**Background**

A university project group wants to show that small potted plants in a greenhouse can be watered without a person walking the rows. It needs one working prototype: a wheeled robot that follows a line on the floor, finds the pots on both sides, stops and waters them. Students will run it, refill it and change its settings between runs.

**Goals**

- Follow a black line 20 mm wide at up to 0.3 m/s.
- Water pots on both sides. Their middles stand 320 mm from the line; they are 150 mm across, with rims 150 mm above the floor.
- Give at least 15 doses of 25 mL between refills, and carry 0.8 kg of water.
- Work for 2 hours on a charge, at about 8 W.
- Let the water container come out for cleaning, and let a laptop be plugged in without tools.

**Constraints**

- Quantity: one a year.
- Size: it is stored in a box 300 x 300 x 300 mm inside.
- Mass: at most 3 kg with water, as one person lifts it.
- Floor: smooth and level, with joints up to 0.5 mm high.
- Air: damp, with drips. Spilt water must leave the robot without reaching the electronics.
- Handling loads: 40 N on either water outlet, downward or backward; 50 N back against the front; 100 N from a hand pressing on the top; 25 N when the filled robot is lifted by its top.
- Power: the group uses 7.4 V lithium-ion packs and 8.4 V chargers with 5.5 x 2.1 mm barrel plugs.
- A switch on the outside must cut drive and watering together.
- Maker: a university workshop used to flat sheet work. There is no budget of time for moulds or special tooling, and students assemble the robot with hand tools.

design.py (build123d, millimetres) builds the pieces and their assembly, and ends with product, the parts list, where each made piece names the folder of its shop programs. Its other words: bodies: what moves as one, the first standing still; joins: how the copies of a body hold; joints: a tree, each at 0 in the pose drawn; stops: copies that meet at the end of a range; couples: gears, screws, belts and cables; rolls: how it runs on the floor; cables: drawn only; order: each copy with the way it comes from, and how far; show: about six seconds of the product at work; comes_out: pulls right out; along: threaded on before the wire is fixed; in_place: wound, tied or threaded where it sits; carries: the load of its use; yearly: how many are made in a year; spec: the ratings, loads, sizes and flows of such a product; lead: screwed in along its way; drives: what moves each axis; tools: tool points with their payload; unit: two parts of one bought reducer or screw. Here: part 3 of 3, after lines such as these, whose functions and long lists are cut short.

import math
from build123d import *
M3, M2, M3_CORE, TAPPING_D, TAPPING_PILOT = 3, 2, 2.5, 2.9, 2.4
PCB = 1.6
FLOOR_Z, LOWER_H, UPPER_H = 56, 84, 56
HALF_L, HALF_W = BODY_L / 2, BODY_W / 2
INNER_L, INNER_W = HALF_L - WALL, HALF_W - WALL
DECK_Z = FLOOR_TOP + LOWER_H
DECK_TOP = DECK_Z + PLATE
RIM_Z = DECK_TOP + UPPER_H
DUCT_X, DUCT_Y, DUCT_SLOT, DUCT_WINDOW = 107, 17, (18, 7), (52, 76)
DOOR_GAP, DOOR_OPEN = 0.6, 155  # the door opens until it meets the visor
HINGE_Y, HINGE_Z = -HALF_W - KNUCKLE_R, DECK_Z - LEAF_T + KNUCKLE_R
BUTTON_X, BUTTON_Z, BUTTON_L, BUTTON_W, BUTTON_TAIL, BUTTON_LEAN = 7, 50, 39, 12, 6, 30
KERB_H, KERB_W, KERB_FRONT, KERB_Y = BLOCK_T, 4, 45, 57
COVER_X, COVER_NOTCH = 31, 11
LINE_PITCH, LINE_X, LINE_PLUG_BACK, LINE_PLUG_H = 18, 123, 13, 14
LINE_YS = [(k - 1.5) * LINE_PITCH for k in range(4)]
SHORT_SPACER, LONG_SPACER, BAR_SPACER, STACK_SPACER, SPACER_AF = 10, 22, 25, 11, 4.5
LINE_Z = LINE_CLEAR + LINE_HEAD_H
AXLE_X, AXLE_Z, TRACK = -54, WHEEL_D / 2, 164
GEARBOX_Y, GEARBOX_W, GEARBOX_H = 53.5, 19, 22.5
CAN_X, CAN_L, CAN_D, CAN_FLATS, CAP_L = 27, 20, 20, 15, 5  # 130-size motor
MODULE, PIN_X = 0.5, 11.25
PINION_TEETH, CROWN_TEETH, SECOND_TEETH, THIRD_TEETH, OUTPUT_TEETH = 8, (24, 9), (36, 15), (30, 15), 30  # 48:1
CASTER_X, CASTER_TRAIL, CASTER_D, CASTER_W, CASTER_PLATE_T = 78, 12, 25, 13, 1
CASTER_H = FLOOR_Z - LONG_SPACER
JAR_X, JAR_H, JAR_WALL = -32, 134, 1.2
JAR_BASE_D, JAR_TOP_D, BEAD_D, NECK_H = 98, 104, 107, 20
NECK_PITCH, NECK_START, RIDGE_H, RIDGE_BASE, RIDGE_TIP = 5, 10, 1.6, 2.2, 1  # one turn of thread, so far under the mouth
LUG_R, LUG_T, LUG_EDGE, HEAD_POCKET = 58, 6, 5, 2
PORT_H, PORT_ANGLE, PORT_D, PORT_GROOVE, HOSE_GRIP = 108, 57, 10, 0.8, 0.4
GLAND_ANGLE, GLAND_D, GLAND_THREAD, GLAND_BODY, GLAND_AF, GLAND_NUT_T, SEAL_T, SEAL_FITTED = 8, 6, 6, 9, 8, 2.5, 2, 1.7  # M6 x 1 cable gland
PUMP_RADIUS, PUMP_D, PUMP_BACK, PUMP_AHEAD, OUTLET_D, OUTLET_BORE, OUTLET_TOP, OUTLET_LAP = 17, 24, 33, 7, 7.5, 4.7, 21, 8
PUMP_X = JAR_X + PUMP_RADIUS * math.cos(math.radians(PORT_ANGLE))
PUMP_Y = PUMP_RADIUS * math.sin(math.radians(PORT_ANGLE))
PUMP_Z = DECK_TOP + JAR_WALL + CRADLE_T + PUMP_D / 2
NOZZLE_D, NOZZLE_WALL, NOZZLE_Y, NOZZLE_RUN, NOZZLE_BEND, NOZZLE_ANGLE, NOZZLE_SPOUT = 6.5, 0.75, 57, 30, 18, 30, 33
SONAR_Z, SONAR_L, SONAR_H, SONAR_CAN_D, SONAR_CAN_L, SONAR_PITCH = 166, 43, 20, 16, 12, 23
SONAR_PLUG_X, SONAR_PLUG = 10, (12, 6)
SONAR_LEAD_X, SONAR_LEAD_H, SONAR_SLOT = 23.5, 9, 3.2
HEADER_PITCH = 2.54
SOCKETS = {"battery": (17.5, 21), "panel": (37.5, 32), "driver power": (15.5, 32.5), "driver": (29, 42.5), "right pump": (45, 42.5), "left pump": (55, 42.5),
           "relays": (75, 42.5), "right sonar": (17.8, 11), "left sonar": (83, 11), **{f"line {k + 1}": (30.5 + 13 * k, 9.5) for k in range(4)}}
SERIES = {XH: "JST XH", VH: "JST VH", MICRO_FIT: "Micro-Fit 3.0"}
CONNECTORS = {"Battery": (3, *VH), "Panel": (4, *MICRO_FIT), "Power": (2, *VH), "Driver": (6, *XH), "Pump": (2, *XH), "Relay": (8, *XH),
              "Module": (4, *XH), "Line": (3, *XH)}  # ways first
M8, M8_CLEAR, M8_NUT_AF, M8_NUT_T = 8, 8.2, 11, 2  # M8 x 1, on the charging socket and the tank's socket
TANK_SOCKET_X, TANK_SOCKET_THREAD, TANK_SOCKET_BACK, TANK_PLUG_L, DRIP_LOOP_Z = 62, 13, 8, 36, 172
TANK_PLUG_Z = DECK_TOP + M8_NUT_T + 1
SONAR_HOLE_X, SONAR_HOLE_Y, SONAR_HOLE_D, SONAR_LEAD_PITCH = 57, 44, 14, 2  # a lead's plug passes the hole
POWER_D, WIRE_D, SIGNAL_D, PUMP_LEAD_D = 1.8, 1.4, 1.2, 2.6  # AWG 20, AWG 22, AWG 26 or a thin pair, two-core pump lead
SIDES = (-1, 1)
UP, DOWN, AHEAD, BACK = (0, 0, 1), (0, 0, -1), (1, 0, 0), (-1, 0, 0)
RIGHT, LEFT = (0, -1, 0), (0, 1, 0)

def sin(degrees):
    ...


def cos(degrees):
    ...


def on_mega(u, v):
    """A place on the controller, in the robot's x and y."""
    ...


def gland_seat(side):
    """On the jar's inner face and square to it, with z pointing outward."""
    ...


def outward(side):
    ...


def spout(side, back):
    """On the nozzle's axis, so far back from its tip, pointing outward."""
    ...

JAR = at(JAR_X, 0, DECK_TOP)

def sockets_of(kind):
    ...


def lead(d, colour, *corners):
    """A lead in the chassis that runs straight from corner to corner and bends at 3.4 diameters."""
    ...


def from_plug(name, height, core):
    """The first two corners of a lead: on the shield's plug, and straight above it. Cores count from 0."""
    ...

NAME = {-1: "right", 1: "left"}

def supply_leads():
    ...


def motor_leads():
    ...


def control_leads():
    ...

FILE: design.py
def pump_leads():
    """From each pump through its gland, down the jar, round a drip loop over the spill tray, and up to the tank's plug; then from its socket to the shield."""
    for side in SIDES:
        y, back, top = side * PUMP_LEAD_D / 2, PUMP_X - PUMP_BACK, RIM_Z - 4
        inside, outside = (tuple((JAR * gland_seat(side) * Pos(0, 0, z)).position) for z in (-GLAND_BODY - 9, GLAND_THREAD + 8))
        hang, rise = JAR_X + LUG_R - 1, TANK_SOCKET_X - 18
        yield lead(PUMP_LEAD_D, "black", (back, side * PUMP_Y, PUMP_Z), (back - 11, side * PUMP_Y, PUMP_Z), (back - 11, side * PUMP_Y, PUMP_Z + 53), inside, outside,
                   (hang, y, top), (hang, y, DRIP_LOOP_Z), (rise, y, DRIP_LOOP_Z), (rise, y, top), (TANK_SOCKET_X, y, top), (TANK_SOCKET_X, y, TANK_PLUG_Z + TANK_PLUG_L))
        yield lead(PUMP_LEAD_D, "black", *from_plug(f"{NAME[side]} pump", 116, 0.5), (y - 10, 4 * y + 6, 116), (y - 10, 32 - y, 120), (35, 32 - y, 124),
                   (TANK_SOCKET_X, y, 124), (TANK_SOCKET_X, y, DECK_Z - TANK_SOCKET_BACK))


def sensor_leads():
    for side in SIDES:
        for cores, way, colour in ((0.5, -1, "black"), (2.5, 1, "green")):
            hole, height = (SONAR_HOLE_X + way * SONAR_LEAD_PITCH / 2, side * SONAR_HOLE_Y), SONAR_Z + SONAR_LEAD_H + way
            x, y, plug_z = -side * (SONAR_LEAD_X + 0.6 * way), side * (INNER_W + 1.5), SONAR_Z - (SONAR_H + SONAR_PLUG[1]) / 2 - way
            back = side * (KERB_Y - 3)
            yield lead(SIGNAL_D, colour, *from_plug(f"{NAME[side]} sonar", 110, cores), (*hole, 132), (*hole, height), (COVER_X + 9, back, height), (x, back, height), (x, y, height),
                       (x, y, plug_z), (-side * (SONAR_PLUG_X + SONAR_PLUG[0] / 2), y, plug_z))
    for k, y in enumerate(LINE_YS):
        for core, colour in enumerate(("red", "black", "blue")):
            duct = math.copysign(DUCT_Y + (4 if k in (0, 3) else -4), y) + (core - 1) * 1.5
            pin = (LINE_X - LINE_PLUG_BACK, y + (-1.5, -0.5, 1.5)[core] * HEADER_PITCH)
            yield lead(SIGNAL_D, colour, *from_plug(f"line {k + 1}", 104, core), (86, duct, 104), (86, duct, 74), (DUCT_X, duct, 74), (DUCT_X, duct, FLOOR_Z - 4),
                       (*pin, FLOOR_Z - 16), (*pin, LINE_Z + PCB + LINE_PLUG_H))


# ---------------------------------------------------------------- the product

def each(name, count=2, first=1):
    return [f"{name}-{k}" for k in range(first, first + count)]


def made(name, material, finish, **more):
    return {name: {"folder": name.lower().replace(" ", "_"), "material": material, "finish": finish, **more}}


def unit(bought, parts):
    """The parts of one bought unit, each (finish, material, grams)."""
    return {name: {"bought": bought, "finish": finish, "material": material, "grams": grams} for name, (finish, material, grams) in parts.items()}


def threaded(bought, finish, material, grams, male, d, pitch, z0, z1):
    return {"bought": bought, "finish": finish, "material": material, "grams": grams,
            "threads": [{"male": male, "d": d, "pitch": pitch, "from": [0, 0, z0], "to": [0, 0, z1]}]}


def spacer(length, grams):
    return threaded(f"hex spacer M3 x {length}", "brass", "brass C360", grams, False, M3, 0.5, 0, length)


def put(copies, way=None, travel=30):
    copies = [copies] if isinstance(copies, str) else copies
    return {"put": copies, "from": list(way), "travel": travel} if way else {"put": copies}


def by_side(name, travel=30, inward=False, per_side=1, first=1):
    """Two steps: the right copies from the right and the left ones from the left, or from the middle."""
    return [put(each(name, per_side, first + k * per_side), outward(-side if inward else side), travel) for k, side in enumerate(SIDES)]


def gearmotor_parts(n):
    return [f"{name}-{n}" for name in ("Gearbox case", "Gearbox cover", "Gear pin", "Output shaft", "Third gear", "Second gear", "Crown gear", "Motor can", "Brush cap", "Motor rotor")]


def sonar_parts(n):
    return [f"Sonar board-{n}", f"Sonar plug-{n}"] + each("Sonar can", 2, 2 * n - 1) + each("Sonar mesh", 2, 2 * n - 1)


def hinge(name, moves, point, axis, on="chassis", **more):
    return {"name": name, "type": "hinge", "on": on, "moves": moves, "at": list(point), "axis": list(axis), **more}


WHITE, BLACK, CLEAR, POM = "white plastic", "black plastic", "clear", "acetal (POM)"
NUMBERED = [(1, -1), (2, 1)]  # copy number and side
ACRYLIC = {
    WHITE: ["Left wall", "Rear wall", "Front wall", "Door", "Nose side", "Nose face", "Turn button", "Upper right wall", "Upper left wall", "Upper front wall",
            "Upper rear wall", "Top cover", "Cover cleat", "Right nozzle bracket", "Left nozzle bracket", "Deck kerb", "Drip edge", "Sonar roof", "Motor block"],
    BLACK: ["Right skirt", "Left skirt", "Hood top", "Hood strip", "Hood link"],
    CLEAR: ["Floor", "Deck", "Nose frame", "Sonar plate"],
}
STANDARD = {
    "ISO7045 M3x6": ["Module screw", "Caster screw"],
    "ISO7045 M3x8": ["Spacer screw", "Skirt screw", "Bar screw", "Wall screw"],
    "ISO7045 M3x10": ["Caster top screw", "Nose screw", "Angle screw", "Link screw", "Strip screw", "Deck screw", "Bracket screw", "Ring screw"],
    "ISO7045 M3x12": ["Post foot screw", "Post head screw", "Hanger screw"],
    "ISO7045 M3x14": ["Button screw"], "ISO7045 M3x18": ["Mount screw", "Shield screw"], "ISO7045 M3x30": ["Gearbox screw"],
    "ISO7045 M2x6": ["Door screw"], "ISO7045 M2x8": ["Cover screw", "Leaf bolt", "Sonar screw"],
    "ISO4032 M3": ["Angle nut", "Skirt nut", "Link nut", "Strip nut", "Wall nut", "Deck nut", "Bracket nut"],
    "ISO4032 M2": ["Leaf nut", "Door nut", "Sonar nut"], "ISO10511 M3": ["Mount nut", "Gearbox nut", "Lock nut"], "ISO7089 M3": ["Button washer", "Link washer"],
    "TAPPING 2.9x9.5": ["Sensor screw"], "ISO4017 M3x20": ["Ring bolt"], "DIN466 M3": ["Thumb nut"],
    "JACK 5.5x2.1": ["Charging socket"], "SWITCH rocker": ["Main switch"],
}
ALL_SOCKETS, ALL_PLUGS = ([copy for kind in CONNECTORS for copy in each(f"{kind} {part}", len(sockets_of(kind)))] for part in ("socket", "plug"))
DECK_PLUGS = each("Pump plug") + each("Module plug")  # on the leads that come down from the deck

product = {
    "name": "Line-following plant watering robot",
    "yearly": 1,  # a university prototype
    "pieces": {
        **{name: entry for finish, names in ACRYLIC.items() for piece in names for name, entry in made(piece, "acrylic", finish).items()},
        **made("Deck post", "aluminium 6061-T6", "aluminium"),
        **made("Wall bracket", "aluminium 5052-H32", "aluminium"),
        **made("Hood angle", "aluminium 5052-H32", "aluminium"),
        **made("Right motor bracket", "aluminium 5052-H32", "aluminium"),
        **made("Left motor bracket", "aluminium 5052-H32", "aluminium"),
        **made("Button bush", "brass C360", "brass"),
        **made("Nozzle", "stainless steel 304", "stainless steel"),
        **made("Nozzle stay", "stainless steel 304", "black paint"),
        **made("Saddle", "ASA", WHITE),
        **made("Pump cradle", "PETG", WHITE, flexible=True),
        **made("Jar ring", "PETG", WHITE),
        **made("Sensor bar", "PETG", BLACK),
        **made("Shield", "FR4", "green plastic"),
        **unit("TT robot wheel 65 x 26", {"Wheel hub": ("#f2e21e plastic", "ABS", 14), "Tyre": ("black rubber", "rubber NR", 17)}),
        **unit("TT DC motor 6 V 1.5 A with 48:1 gearbox and steel output shaft", {
            "Gearbox case": ("#ecd21a plastic", "ABS", 3), "Gearbox cover": ("#ecd21a plastic", "ABS", 3),
            "Gear pin": ("steel", "steel C45", 0.4), "Output shaft": ("steel", "steel C45", 8.8),
            "Third gear": (WHITE, POM, 0.7), "Second gear": (WHITE, POM, 1), "Crown gear": (WHITE, POM, 0.4),
            "Motor can": ("zinc steel", "steel DC01", 11), "Brush cap": (BLACK, "PA6", 1.5), "Motor rotor": ("copper", "steel C45", 6)}),
        **unit("swivel castor 25 mm, nylon wheel, ball race", {
            "Caster plate": ("zinc steel", "steel DC01", 14), "Caster fork": ("zinc steel", "steel DC01", 12), "Caster wheel": (WHITE, "PA6", 6)}),
        **unit("butt hinge 34 x 20", {"Fixed leaf": ("#7d665c paint", "steel DC01", 3.2), "Door leaf": ("#7d665c paint", "steel DC01", 2.4)}),
        **unit("DC motor 5 V 1 W with submersible pump, 120 L/h", {
            "Pump housing": (WHITE, "ABS", 9), "Pump motor": ("zinc steel", "steel DC01", 14), "Impeller": (WHITE, POM, 8)}),  # the impeller's mass includes the armature
        **unit("ultrasonic module SRF05 5 V", {
            "Sonar board": ("#2c5a40 plastic", "FR4", 4), "Sonar can": ("aluminium", "aluminium 6061-T6", 2),
            "Sonar mesh": (BLACK, "ABS", 0.2), "Sonar plug": (BLACK, "PA6", 0.6)}),
        **unit("screw-top jar 1 L, four ports drilled", {"Jar": ("#eed9d9 plastic", "PP", 59)}),  # ports and vent are drilled by hand at fitting
        **unit("ribbed screw lid 112, vent drilled", {"Lid": ("#f7a1b8 plastic", "PP", 29)}),
        **unit("grommet 10 x 7.6, groove 0.8", {"Hose grommet": (WHITE, "silicone", 0.3)}),
        # The pumps' leads pass their glands before the tank's plug is wired.
        "Lead gland": threaded("cable gland M6 x 1, IP68, for leads of 2 to 3.2", WHITE, "PA6", 0.6, True, GLAND_D, 1, 0, GLAND_THREAD),
        "Gland nut": threaded("lock nut M6 x 1 for a cable gland", WHITE, "PA6", 0.1, False, GLAND_D, 1, 0, GLAND_NUT_T),
        **unit("sealing washer 6 x 8 x 2", {"Gland seal": (WHITE, "silicone", 0.1)}),
        "Panel nut": threaded("panel nut M8 x 1, 11 across flats", "nickel", "brass C360", 0.9, False, M8, 1, 0, M8_NUT_T),
        "Tank socket": threaded("M8 panel socket, 4 poles, 3 A, IP67", BLACK, "PA6", 3, True, M8, 1, 0, TANK_SOCKET_THREAD),
        "Tank plug": threaded("M8 cable plug, 4 poles, 3 A", BLACK, "PA6", 6, False, M8, 1, 0, DECK_Z + TANK_SOCKET_THREAD - TANK_PLUG_Z),
        **unit("blind grommet 14, groove 4, for signal leads", {"Sonar grommet": ("black rubber", "rubber EPDM", 1.3)}),
        **unit("blind grommet 8, groove 4, for motor leads", {"Floor grommet": ("black rubber", "rubber EPDM", 0.4)}),
        **unit("grommet strip, groove 4", {"Duct grommet": ("black rubber", "rubber EPDM", 0.3)}),
        **unit("silicone hose 6 x 8, right", {"Right hose": (CLEAR, "silicone", 3.5)}),
        **unit("silicone hose 6 x 8, left", {"Left hose": (CLEAR, "silicone", 3.5)}),
        **unit("rubber washer 5 x 9 x 2", {"Friction washer": ("black rubber", "rubber EPDM", 0.1)}),
        **unit("cable tie 2.5", {"Hose tie": (WHITE, "PA6", 0.1)}),
        **unit("rubber sleeve 7.5 x 9 x 12", {"Hose sleeve": ("black rubber", "rubber EPDM", 0.3)}),
        **unit("shrink sleeve 12 x 20", {"Nozzle sleeve": ("black rubber", "rubber EPDM", 0.3)}),

        **unit("infrared line sensor module TCRT5000 5 V", {"Line sensor": ("#1f4fa8 plastic", "FR4", 4)}),
        **unit("Arduino Mega 2560 controller board", {"Controller": ("#0f7f8c plastic", "FR4", 37)}),
        **unit("L298N motor driver module, 2 x 2 A", {"Motor driver": ("#c0281e plastic", "FR4", 27)}),
        **unit("relay module 5 V, two channels of 10 A", {"Relay module": ("#2468c8 plastic", "FR4", 30)}),
        **unit("lithium-ion battery pack 7.4 V 2.6 Ah, 5 A, with protection circuit and 10 k thermistor", {"Battery pack": ("#2468c8 plastic", "PVC", 98)}),
        **unit("releasable cable tie 3.6", {"Pack strap": (BLACK, "PA6", 0.7)}),
        **{f"{kind} {part}": {"bought": f"{SERIES[tuple(series)]} {part}, {ways} ways", "finish": WHITE, "material": "PA6", "grams": 0.1 * ways * series[0] / 2}
           for kind, (ways, *series) in CONNECTORS.items() for part in ("socket", "plug")},
        "Board spacer": spacer(SHORT_SPACER, 0.9),
        "Caster spacer": spacer(LONG_SPACER, 2),
        "Bar spacer": spacer(BAR_SPACER, 2.3),
        **unit("round spacer 4 x 3.1 x 11", {"Shield spacer": ("brass", "brass C360", 0.5)}),
        **{name: {"bought": standard} for standard, names in STANDARD.items() for name in names},
    },
    "bodies": {
        "chassis": ["Floor-1"],
        **{f"{NAME[side]} wheel": [f"Wheel hub-{n}", f"Tyre-{n}", f"Output shaft-{n}"] for n, side in NUMBERED},
        **{f"{NAME[side]} {part.lower()}": [f"{part}-{n}"] for n, side in NUMBERED for part in ("Third gear", "Second gear", "Crown gear", "Motor rotor", "Impeller")},
        "caster fork": ["Caster fork-1"],
        "caster wheel": ["Caster wheel-1"],
        "door": ["Door-1", *each("Door leaf"), *each("Door screw", 4), *each("Door nut", 4)],
        "turn button": ["Turn button-1"],
        "lid": ["Lid-1"],
    },
    "joins": [
        *[[wall, "Floor-1", "glue"] for wall in ("Left wall-1", "Rear wall-1", "Front wall-1")],
        *[[wall, "Left wall-1", "glue"] for wall in ("Rear wall-1", "Front wall-1")],
        *[[wall, other, "glue"] for wall in each("Nose side") for other in ("Front wall-1", "Nose face-1")],
        *[[f"Upper {a} wall-1", f"Upper {b} wall-1", "glue"] for a in ("right", "left") for b in ("front", "rear")],
        *[[f"{part}-{n}", f"Upper {NAME[side]} wall-1", "glue"] for n, side in NUMBERED for part in ("Sonar plate", "Cover cleat")],
        *[[f"{NAME[side].title()} nozzle bracket-1", f"Upper {NAME[side]} wall-1", "glue"] for side in SIDES],
        *[[f"Saddle-{n}", other, "glue"] for n, side in NUMBERED for other in (f"{NAME[side].title()} nozzle bracket-1", f"Nozzle-{n}", f"Nozzle stay-{n}")],
        *[[f"{NAME[side].title()} skirt-1", "Hood top-1", "glue"] for side in SIDES],
        *[[socket, "Shield-1", "solder"] for socket in ALL_SOCKETS],
        *[[plug, socket, "press"] for plug, socket in zip(ALL_PLUGS, ALL_SOCKETS)],  # held by their contacts and latches
        *[[piece, "Deck-1", "glue"] for piece in ("Deck kerb-1", "Drip edge-1", *[f"Upper {a} wall-1" for a in ("right", "left", "front", "rear")])],
        *[[f"Sonar roof-{n}", f"Sonar plate-{n}", "glue"] for n, side in NUMBERED],
        ["Jar ring-1", "Jar-1", "clamp"],
        ["Jar-1", "Deck-1", "rests"],
        ["Pump cradle-1", "Jar-1", "rests"],
        ["Main switch-1", "Rear wall-1", "snap"],
        *[[strap, other, "tie"] for strap in each("Pack strap") for other in ("Battery pack-1", "Floor-1")],
        *[[housing, "Pump cradle-1", "clamp"] for housing in each("Pump housing")],
        *[[f"Wheel hub-{n}", f"Output shaft-{n}", "press"] for n, side in NUMBERED],  # the push fit on two flats that the pair is sold with
        *[[f"{NAME[side].title()} hose-1", f"{part}-{n}", "press"] for n, side in NUMBERED for part in ("Pump housing", "Nozzle", "Hose sleeve")],
        *[[f"Hose tie-{n}", f"{NAME[side].title()} hose-1", "clamp"] for n, side in NUMBERED],
        *[[f"Nozzle sleeve-{n}", f"Nozzle-{n}", "press"] for n, side in NUMBERED],  # shrunk on
        *[[grommet, "Jar-1", "snap"] for grommet in each("Hose grommet")],
        *[[grommet, "Deck-1", "snap"] for grommet in each("Sonar grommet")],
        *[[grommet, "Floor-1", "snap"] for grommet in each("Floor grommet") + each("Duct grommet")],
    ],
    "joints": [
        *[hinge(f"{NAME[side]} {part}", f"{NAME[side]} {part}", (AXLE_X + x, side * GEARBOX_Y, AXLE_Z), axis) for side in SIDES
          for part, x, axis in (("wheel", 0, LEFT), ("third gear", PIN_X, LEFT), ("second gear", 0, LEFT), ("crown gear", PIN_X, LEFT), ("motor rotor", CAN_X, AHEAD))],
        *[hinge(f"{NAME[side]} pump", f"{NAME[side]} impeller", (PUMP_X, side * PUMP_Y, PUMP_Z), AHEAD) for side in SIDES],
        hinge("caster swivel", "caster fork", (CASTER_X, 0, CASTER_H), UP),
        hinge("caster wheel", "caster wheel", (CASTER_X - CASTER_TRAIL, 0, CASTER_D / 2), LEFT, on="caster fork"),
        hinge("turn button", "turn button", (BUTTON_X, -HALF_W, BUTTON_Z), LEFT, holds_by=["Friction washer-1", "Turn button-1"]),
        hinge("door", "door", (0, HINGE_Y, HINGE_Z), BACK, range=[0, DOOR_OPEN], after={"turn button": 90 - BUTTON_LEAN}, holds_by="hand"),
        {"name": "lid", "type": "screw", "on": "chassis", "moves": "lid", "at": [JAR_X, 0, DECK_TOP + JAR_H], "axis": UP, "pitch": NECK_PITCH,
         "range": [0, 360 * (NECK_H + 1) / NECK_PITCH], "comes_out": True},  # the thread lets go after one turn, and the lid is lifted from there
    ],
    "stops": [{"joint": "door", "at": 0, "between": ["Door-1", "Front wall-1"]}, {"joint": "door", "at": DOOR_OPEN, "between": ["Door-1", "Right nozzle bracket-1"]}],
    "couples": [
        {"follows": f"{NAME[side]} {follower.lower()}", "drive": f"{NAME[side]} {joint}", "ratio": ratio, "between": [f"{follower}-{n}", f"{driver}-{n}"], "unit": True}
        for n, side in NUMBERED for follower, driver, joint, ratio in (
            ("Third gear", "Output shaft", "wheel", -OUTPUT_TEETH / THIRD_TEETH[1]),
            ("Second gear", "Third gear", "third gear", -THIRD_TEETH[0] / SECOND_TEETH[1]),
            ("Crown gear", "Second gear", "second gear", -SECOND_TEETH[0] / CROWN_TEETH[1]),
            ("Motor rotor", "Crown gear", "crown gear", -CROWN_TEETH[0] / PINION_TEETH))],
    # Speeds are those without load, and peak torques those at stall: 1.2 A in a wheel motor, from 7.4 V less the driver's drop of 2.6 V.
    "drives": [
        *[{"joint": f"{NAME[side]} wheel", "by": [f"Motor can-{n}", f"Motor rotor-{n}"], "rated": 0.024, "peak": 0.064, "speed": 1200, "brake": False} for n, side in NUMBERED],
        *[{"joint": f"{NAME[side]} pump", "by": [f"Pump motor-{n}", f"Impeller-{n}"], "rated": 0.001, "peak": 0.002, "speed": 36000, "brake": False} for n, side in NUMBERED],
    ],
    "rolls": {"along": AHEAD, "wheels": [["right wheel", "Tyre-1"], ["left wheel", "Tyre-2"], ["caster wheel", "Caster wheel-1"]]},
    "tools": [{"on": "Jar-1", "at": [JAR_X, 0, DECK_TOP + JAR_H / 2], "payload_kg": 0.98}],  # the jar brim-full; the working fill, to the bead, is 0.81 L
    "carries": [{"on": ["Jar-1"], "newtons": 9.6}],
    # Rails
    #   7.4 V, 3.2 A peak: the pack, whose own board cuts off on a short, a flat cell or overcharge; the shield's 5 A fuse, with a crowbar diode
    #     behind it; then the main switch, which is the stop (AWG 20; VH plugs to pack and driver, Micro-Fit to the rear wall).
    #   8.4 V, 1 A charge: a plug-in charger for two cells, by the socket in the rear wall, a diode and the fuse (AWG 22).
    #   5 V pumps, 0.5 A: the shield's step-down converter, behind the switch.
    #   5 V logic, 0.35 A: the controller's regulator, fed from the switch through a diode, so that USB powers neither wheels nor pumps.
    # Loads and inputs
    #   Wheel motors, 1.5 A stalled at most: driver outputs 1-2 and 3-4, AWG 22 pairs through the floor. No brakes, no encoders.
    #   Motor driver: 7.4 V by its own pair, through a shunt whose amplifier gives 1 V an ampere to A4; D5 to D10 by six leads.
    #     Over 1.4 A for a second is a stall, and the controller drops both enables.
    #   Pack: half its voltage to A5, its thermistor by the plug's middle lead to A6. The robot stops under 6.6 V or over 50 C.
    #   Relays: 5 V logic, D11 and D12 by four leads; their contacts by four AWG 22 leads in the same plug.
    #   Pumps, 0.2 to 0.25 A each: 5 V over a normally open contact, a diode across each; two-core leads by the M8 connector in the deck and a gland each in the jar.
    #   Ultrasonic modules: 5 V logic, D2 and D3 on the right, D4 and D13 on the left; two thin pairs each, through the deck ahead of the kerb.
    #   Line sensors: 5 V logic, analogue outputs to A0 to A3; three leads each, through the front box. Thresholds and dose are set over USB.
    "cables": [*supply_leads(), *motor_leads(), *control_leads(), *pump_leads(), *sensor_leads()],
    "order": [
        put("Floor-1"), put(each("Floor grommet") + each("Duct grommet"), UP, 10),
        put(each("Board spacer", 12), UP), put(each("Spacer screw", 12), DOWN),
        put(each("Caster spacer", 4), DOWN), put(each("Caster top screw", 4), UP),
        put(each("Motor block"), UP), put(["Right motor bracket-1", "Left motor bracket-1"], DOWN), put(each("Mount screw", 4), UP), put(each("Mount nut", 4), DOWN),
        put(each("Hood angle"), DOWN), put(each("Angle screw"), UP), put(each("Angle nut"), DOWN),
        put(each("Deck post", 4), UP), put(each("Hood link"), DOWN), put(each("Post foot screw", 4), DOWN),
        put("Nose frame-1", UP), put("Nose screw-1", DOWN),
        *[put(gearmotor_parts(n), DOWN, 40) for n, side in NUMBERED],
        *by_side("Gearbox screw", 40, per_side=2), *by_side("Gearbox nut", 15, inward=True, per_side=2),
        put(["Caster plate-1", "Caster fork-1", "Caster wheel-1"], DOWN), put(each("Caster screw", 4), DOWN),
        put(["Motor driver-1", "Relay module-1", "Controller-1"], UP), put(each("Module screw", 8), UP), put(each("Shield spacer", 4), UP),
        {"group": "shield", "steps": [put("Shield-1"), put(ALL_SOCKETS, UP)]},
        put("@shield", UP), put(each("Shield screw", 4), UP),
        put("Battery pack-1", UP), {"put": each("Pack strap"), "in_place": "tied"},
        put("Left wall-1", UP, 90), put(["Rear wall-1", "Front wall-1"], UP, 90), put(["Main switch-1", "Charging socket-1"], BACK), put("Panel nut-1", AHEAD, 15),
        put([plug for plug in ALL_PLUGS if plug not in DECK_PLUGS], UP, 70),
        *by_side("Nose side"), put("Nose face-1", AHEAD), *by_side("Nose screw", first=3), put("Nose screw-5", AHEAD),
        {"group": "deck", "steps": [
            put("Deck-1"), put("Deck kerb-1", UP), put(["Drip edge-1", "Tank socket-1"], DOWN), put("Panel nut-2", UP),
            put("Jar ring-1", UP), put(each("Ring screw", 4), UP), put("Ring bolt-1", RIGHT, 25),
            put(["Fixed leaf-1", "Door leaf-1"], RIGHT), put(["Fixed leaf-2", "Door leaf-2"], RIGHT),
            put(each("Leaf bolt", 4), DOWN), put(each("Leaf nut", 4), UP),
            put("Door-1", DOWN), put(each("Door screw", 4), RIGHT), put(each("Door nut", 4), LEFT),
            put("Wall bracket-5", UP), put("Deck screw-1", UP), put("Deck nut-1", DOWN)]},
        put(each("Pump plug"), UP, 70),  # their leads' slack reaches while the deck is held over the posts
        put("@deck", UP, 100), put(each("Wall bracket", 4), UP), put(each("Post head screw", 4) + ["Nose screw-2"], UP, 50),
        {"group": "upper tier", "steps": [
            put("Upper right wall-1"), put(["Upper front wall-1", "Upper rear wall-1"], LEFT), put("Upper left wall-1", LEFT),
            *by_side("Sonar plate", inward=True), *by_side("Sonar roof", inward=True), *by_side("Cover cleat", inward=True),
            *[put(sonar_parts(n), outward(-side)) for n, side in NUMBERED],
            *by_side("Sonar screw", inward=True, per_side=2), *by_side("Sonar nut", 15, per_side=2),
            put("Right nozzle bracket-1", RIGHT), put("Left nozzle bracket-1", LEFT), *by_side("Bracket screw"), *by_side("Bracket nut", 15, inward=True)]},
        put("@upper tier", UP, 70),
        put(["Wall screw-1", "Wall screw-3"], RIGHT), put(["Wall screw-2", "Wall screw-4"], LEFT), put("Wall screw-5", AHEAD),
        put(["Wall nut-1", "Wall nut-3"], LEFT, 10), put(["Wall nut-2", "Wall nut-4"], RIGHT, 10), put("Wall nut-5", BACK, 10),
        # The ultrasonic leads' plugs drop through the deck and are pressed in through the open door; their slit grommets follow.
        *[{"put": [f"Module plug-{n}"], "path": [[0, 0, 20], [SONAR_HOLE_X - x, side * SONAR_HOLE_Y - y, 0], [0, 0, 110]]}
          for n, side in NUMBERED for x, y in [on_mega(*SOCKETS[f"{NAME[side]} sonar"])]],
        put(each("Sonar grommet"), UP, 70),
        {"group": "pumps", "steps": [
            put("Pump cradle-1"), *[put([f"Pump housing-{n}", f"Pump motor-{n}", f"Impeller-{n}"], UP) for n, side in NUMBERED]]},
        {"group": "tank", "steps": [
            put("Jar-1"), put("@pumps", UP, 145),
            *[step for n, side in NUMBERED for out in [Vector((JAR * gland_seat(side)).z_axis.direction)] for step in (
                put(f"Gland seal-{n}", -out, 20), put(f"Lead gland-{n}", -out, 20), put(f"Gland nut-{n}", out, 10))],
            *[put(f"Hose grommet-{n}", (cos(PORT_ANGLE), side * sin(PORT_ANGLE), 0), 10) for n, side in NUMBERED],
            {"put": ["Right hose-1", "Left hose-1"], "in_place": "threaded"}, {"put": each("Hose tie"), "in_place": "tied"}, *by_side("Hose sleeve", 20)]},
        # For cleaning, the tank comes out again: top cover, thumb nut, tank plug, and both hoses off their nozzles.
        put("@tank", UP, 115), put("Thumb nut-1", LEFT, 12), put("Tank plug-1", UP, 60),
        *[{"group": f"{NAME[side]} nozzle", "steps": [
            put(f"Nozzle-{n}"), put(f"Nozzle stay-{n}", DOWN), put(f"Saddle-{n}", outward(-side), 35),
            put(f"Nozzle sleeve-{n}", (0, side * cos(NOZZLE_ANGLE), sin(NOZZLE_ANGLE)), 40)]} for n, side in NUMBERED],
        *[put(f"@{NAME[side]} nozzle", outward(side), 40) for side in SIDES],
        {"group": "sensor bar", "steps": [
            put("Sensor bar-1"), put(each("Bar spacer"), UP), put(each("Bar screw"), DOWN), put(each("Line sensor", 4), DOWN), put(each("Sensor screw", 4), DOWN)]},
        {"group": "hood", "steps": [
            put("Hood top-1"), put("Right skirt-1", DOWN), put("Left skirt-1", DOWN), put("Hood strip-1", AHEAD, 40), put(each("Strip screw"), AHEAD), put(each("Strip nut"), BACK),
            put("@sensor bar", DOWN, 60), put(each("Hanger screw"), UP)]},
        put("@hood", AHEAD, 170), *by_side("Skirt screw"), *by_side("Skirt nut", 4, inward=True),
        put(each("Link washer"), UP, 15), put(each("Link screw"), UP, 15), put(each("Link nut"), DOWN, 60),
        *[put(f"{name}-1", RIGHT) for name in ("Button bush", "Friction washer", "Turn button", "Button washer", "Button screw")], put("Lock nut-1", LEFT, 10),
        *[put([f"Wheel hub-{n}", f"Tyre-{n}"], outward(side)) for n, side in NUMBERED],
        put("Top cover-1", UP), put(each("Cover screw"), UP), {**put("Lid-1", UP), "lead": NECK_PITCH, "at": [JAR_X, 0, DECK_TOP + JAR_H]},
    ],
    "show": [
        {"move": {"roll": 150, "caster swivel": 15}, "seconds": 1.2}, {"move": {"right pump": 1440}, "seconds": 0.8, "steady": True},
        {"move": {"roll": 300, "caster swivel": 0}, "seconds": 1.2}, {"move": {"left pump": 1440}, "seconds": 0.8, "steady": True},
        {"move": {"turn button": 90 - BUTTON_LEAN}, "seconds": 0.5}, {"move": {"door": 110}, "seconds": 1.2},
        {"move": {"door": 0}, "seconds": 0.8}, {"move": {"turn button": 0}, "seconds": 0.4},
    ],
    "spec": {
        "grams": 1640,
        "volts": 7.4, "watts": 8,
        # Knocks on the nozzles and the hood, a hand on the lid, and the filled robot lifted by it
        "loads": [{"on": "Nozzle-1", "newtons": 40, "way": DOWN, "at": list(spout(-1, 1).position)},
                  {"on": "Nozzle-2", "newtons": 40, "way": BACK, "at": list(spout(1, 1).position)},
                  {"on": "Hood strip-1", "newtons": 50, "way": BACK}, {"on": "Lid-1", "newtons": 100, "way": DOWN},
                  {"on": "Lid-1", "newtons": 25, "way": UP}],
        "flows": [{"of": "water", "bar": 0.1, "in": [PUMP_X + 11, side * PUMP_Y, PUMP_Z], "out": list(spout(side, 1).position), "bore": 4} for side in SIDES],
    },
}
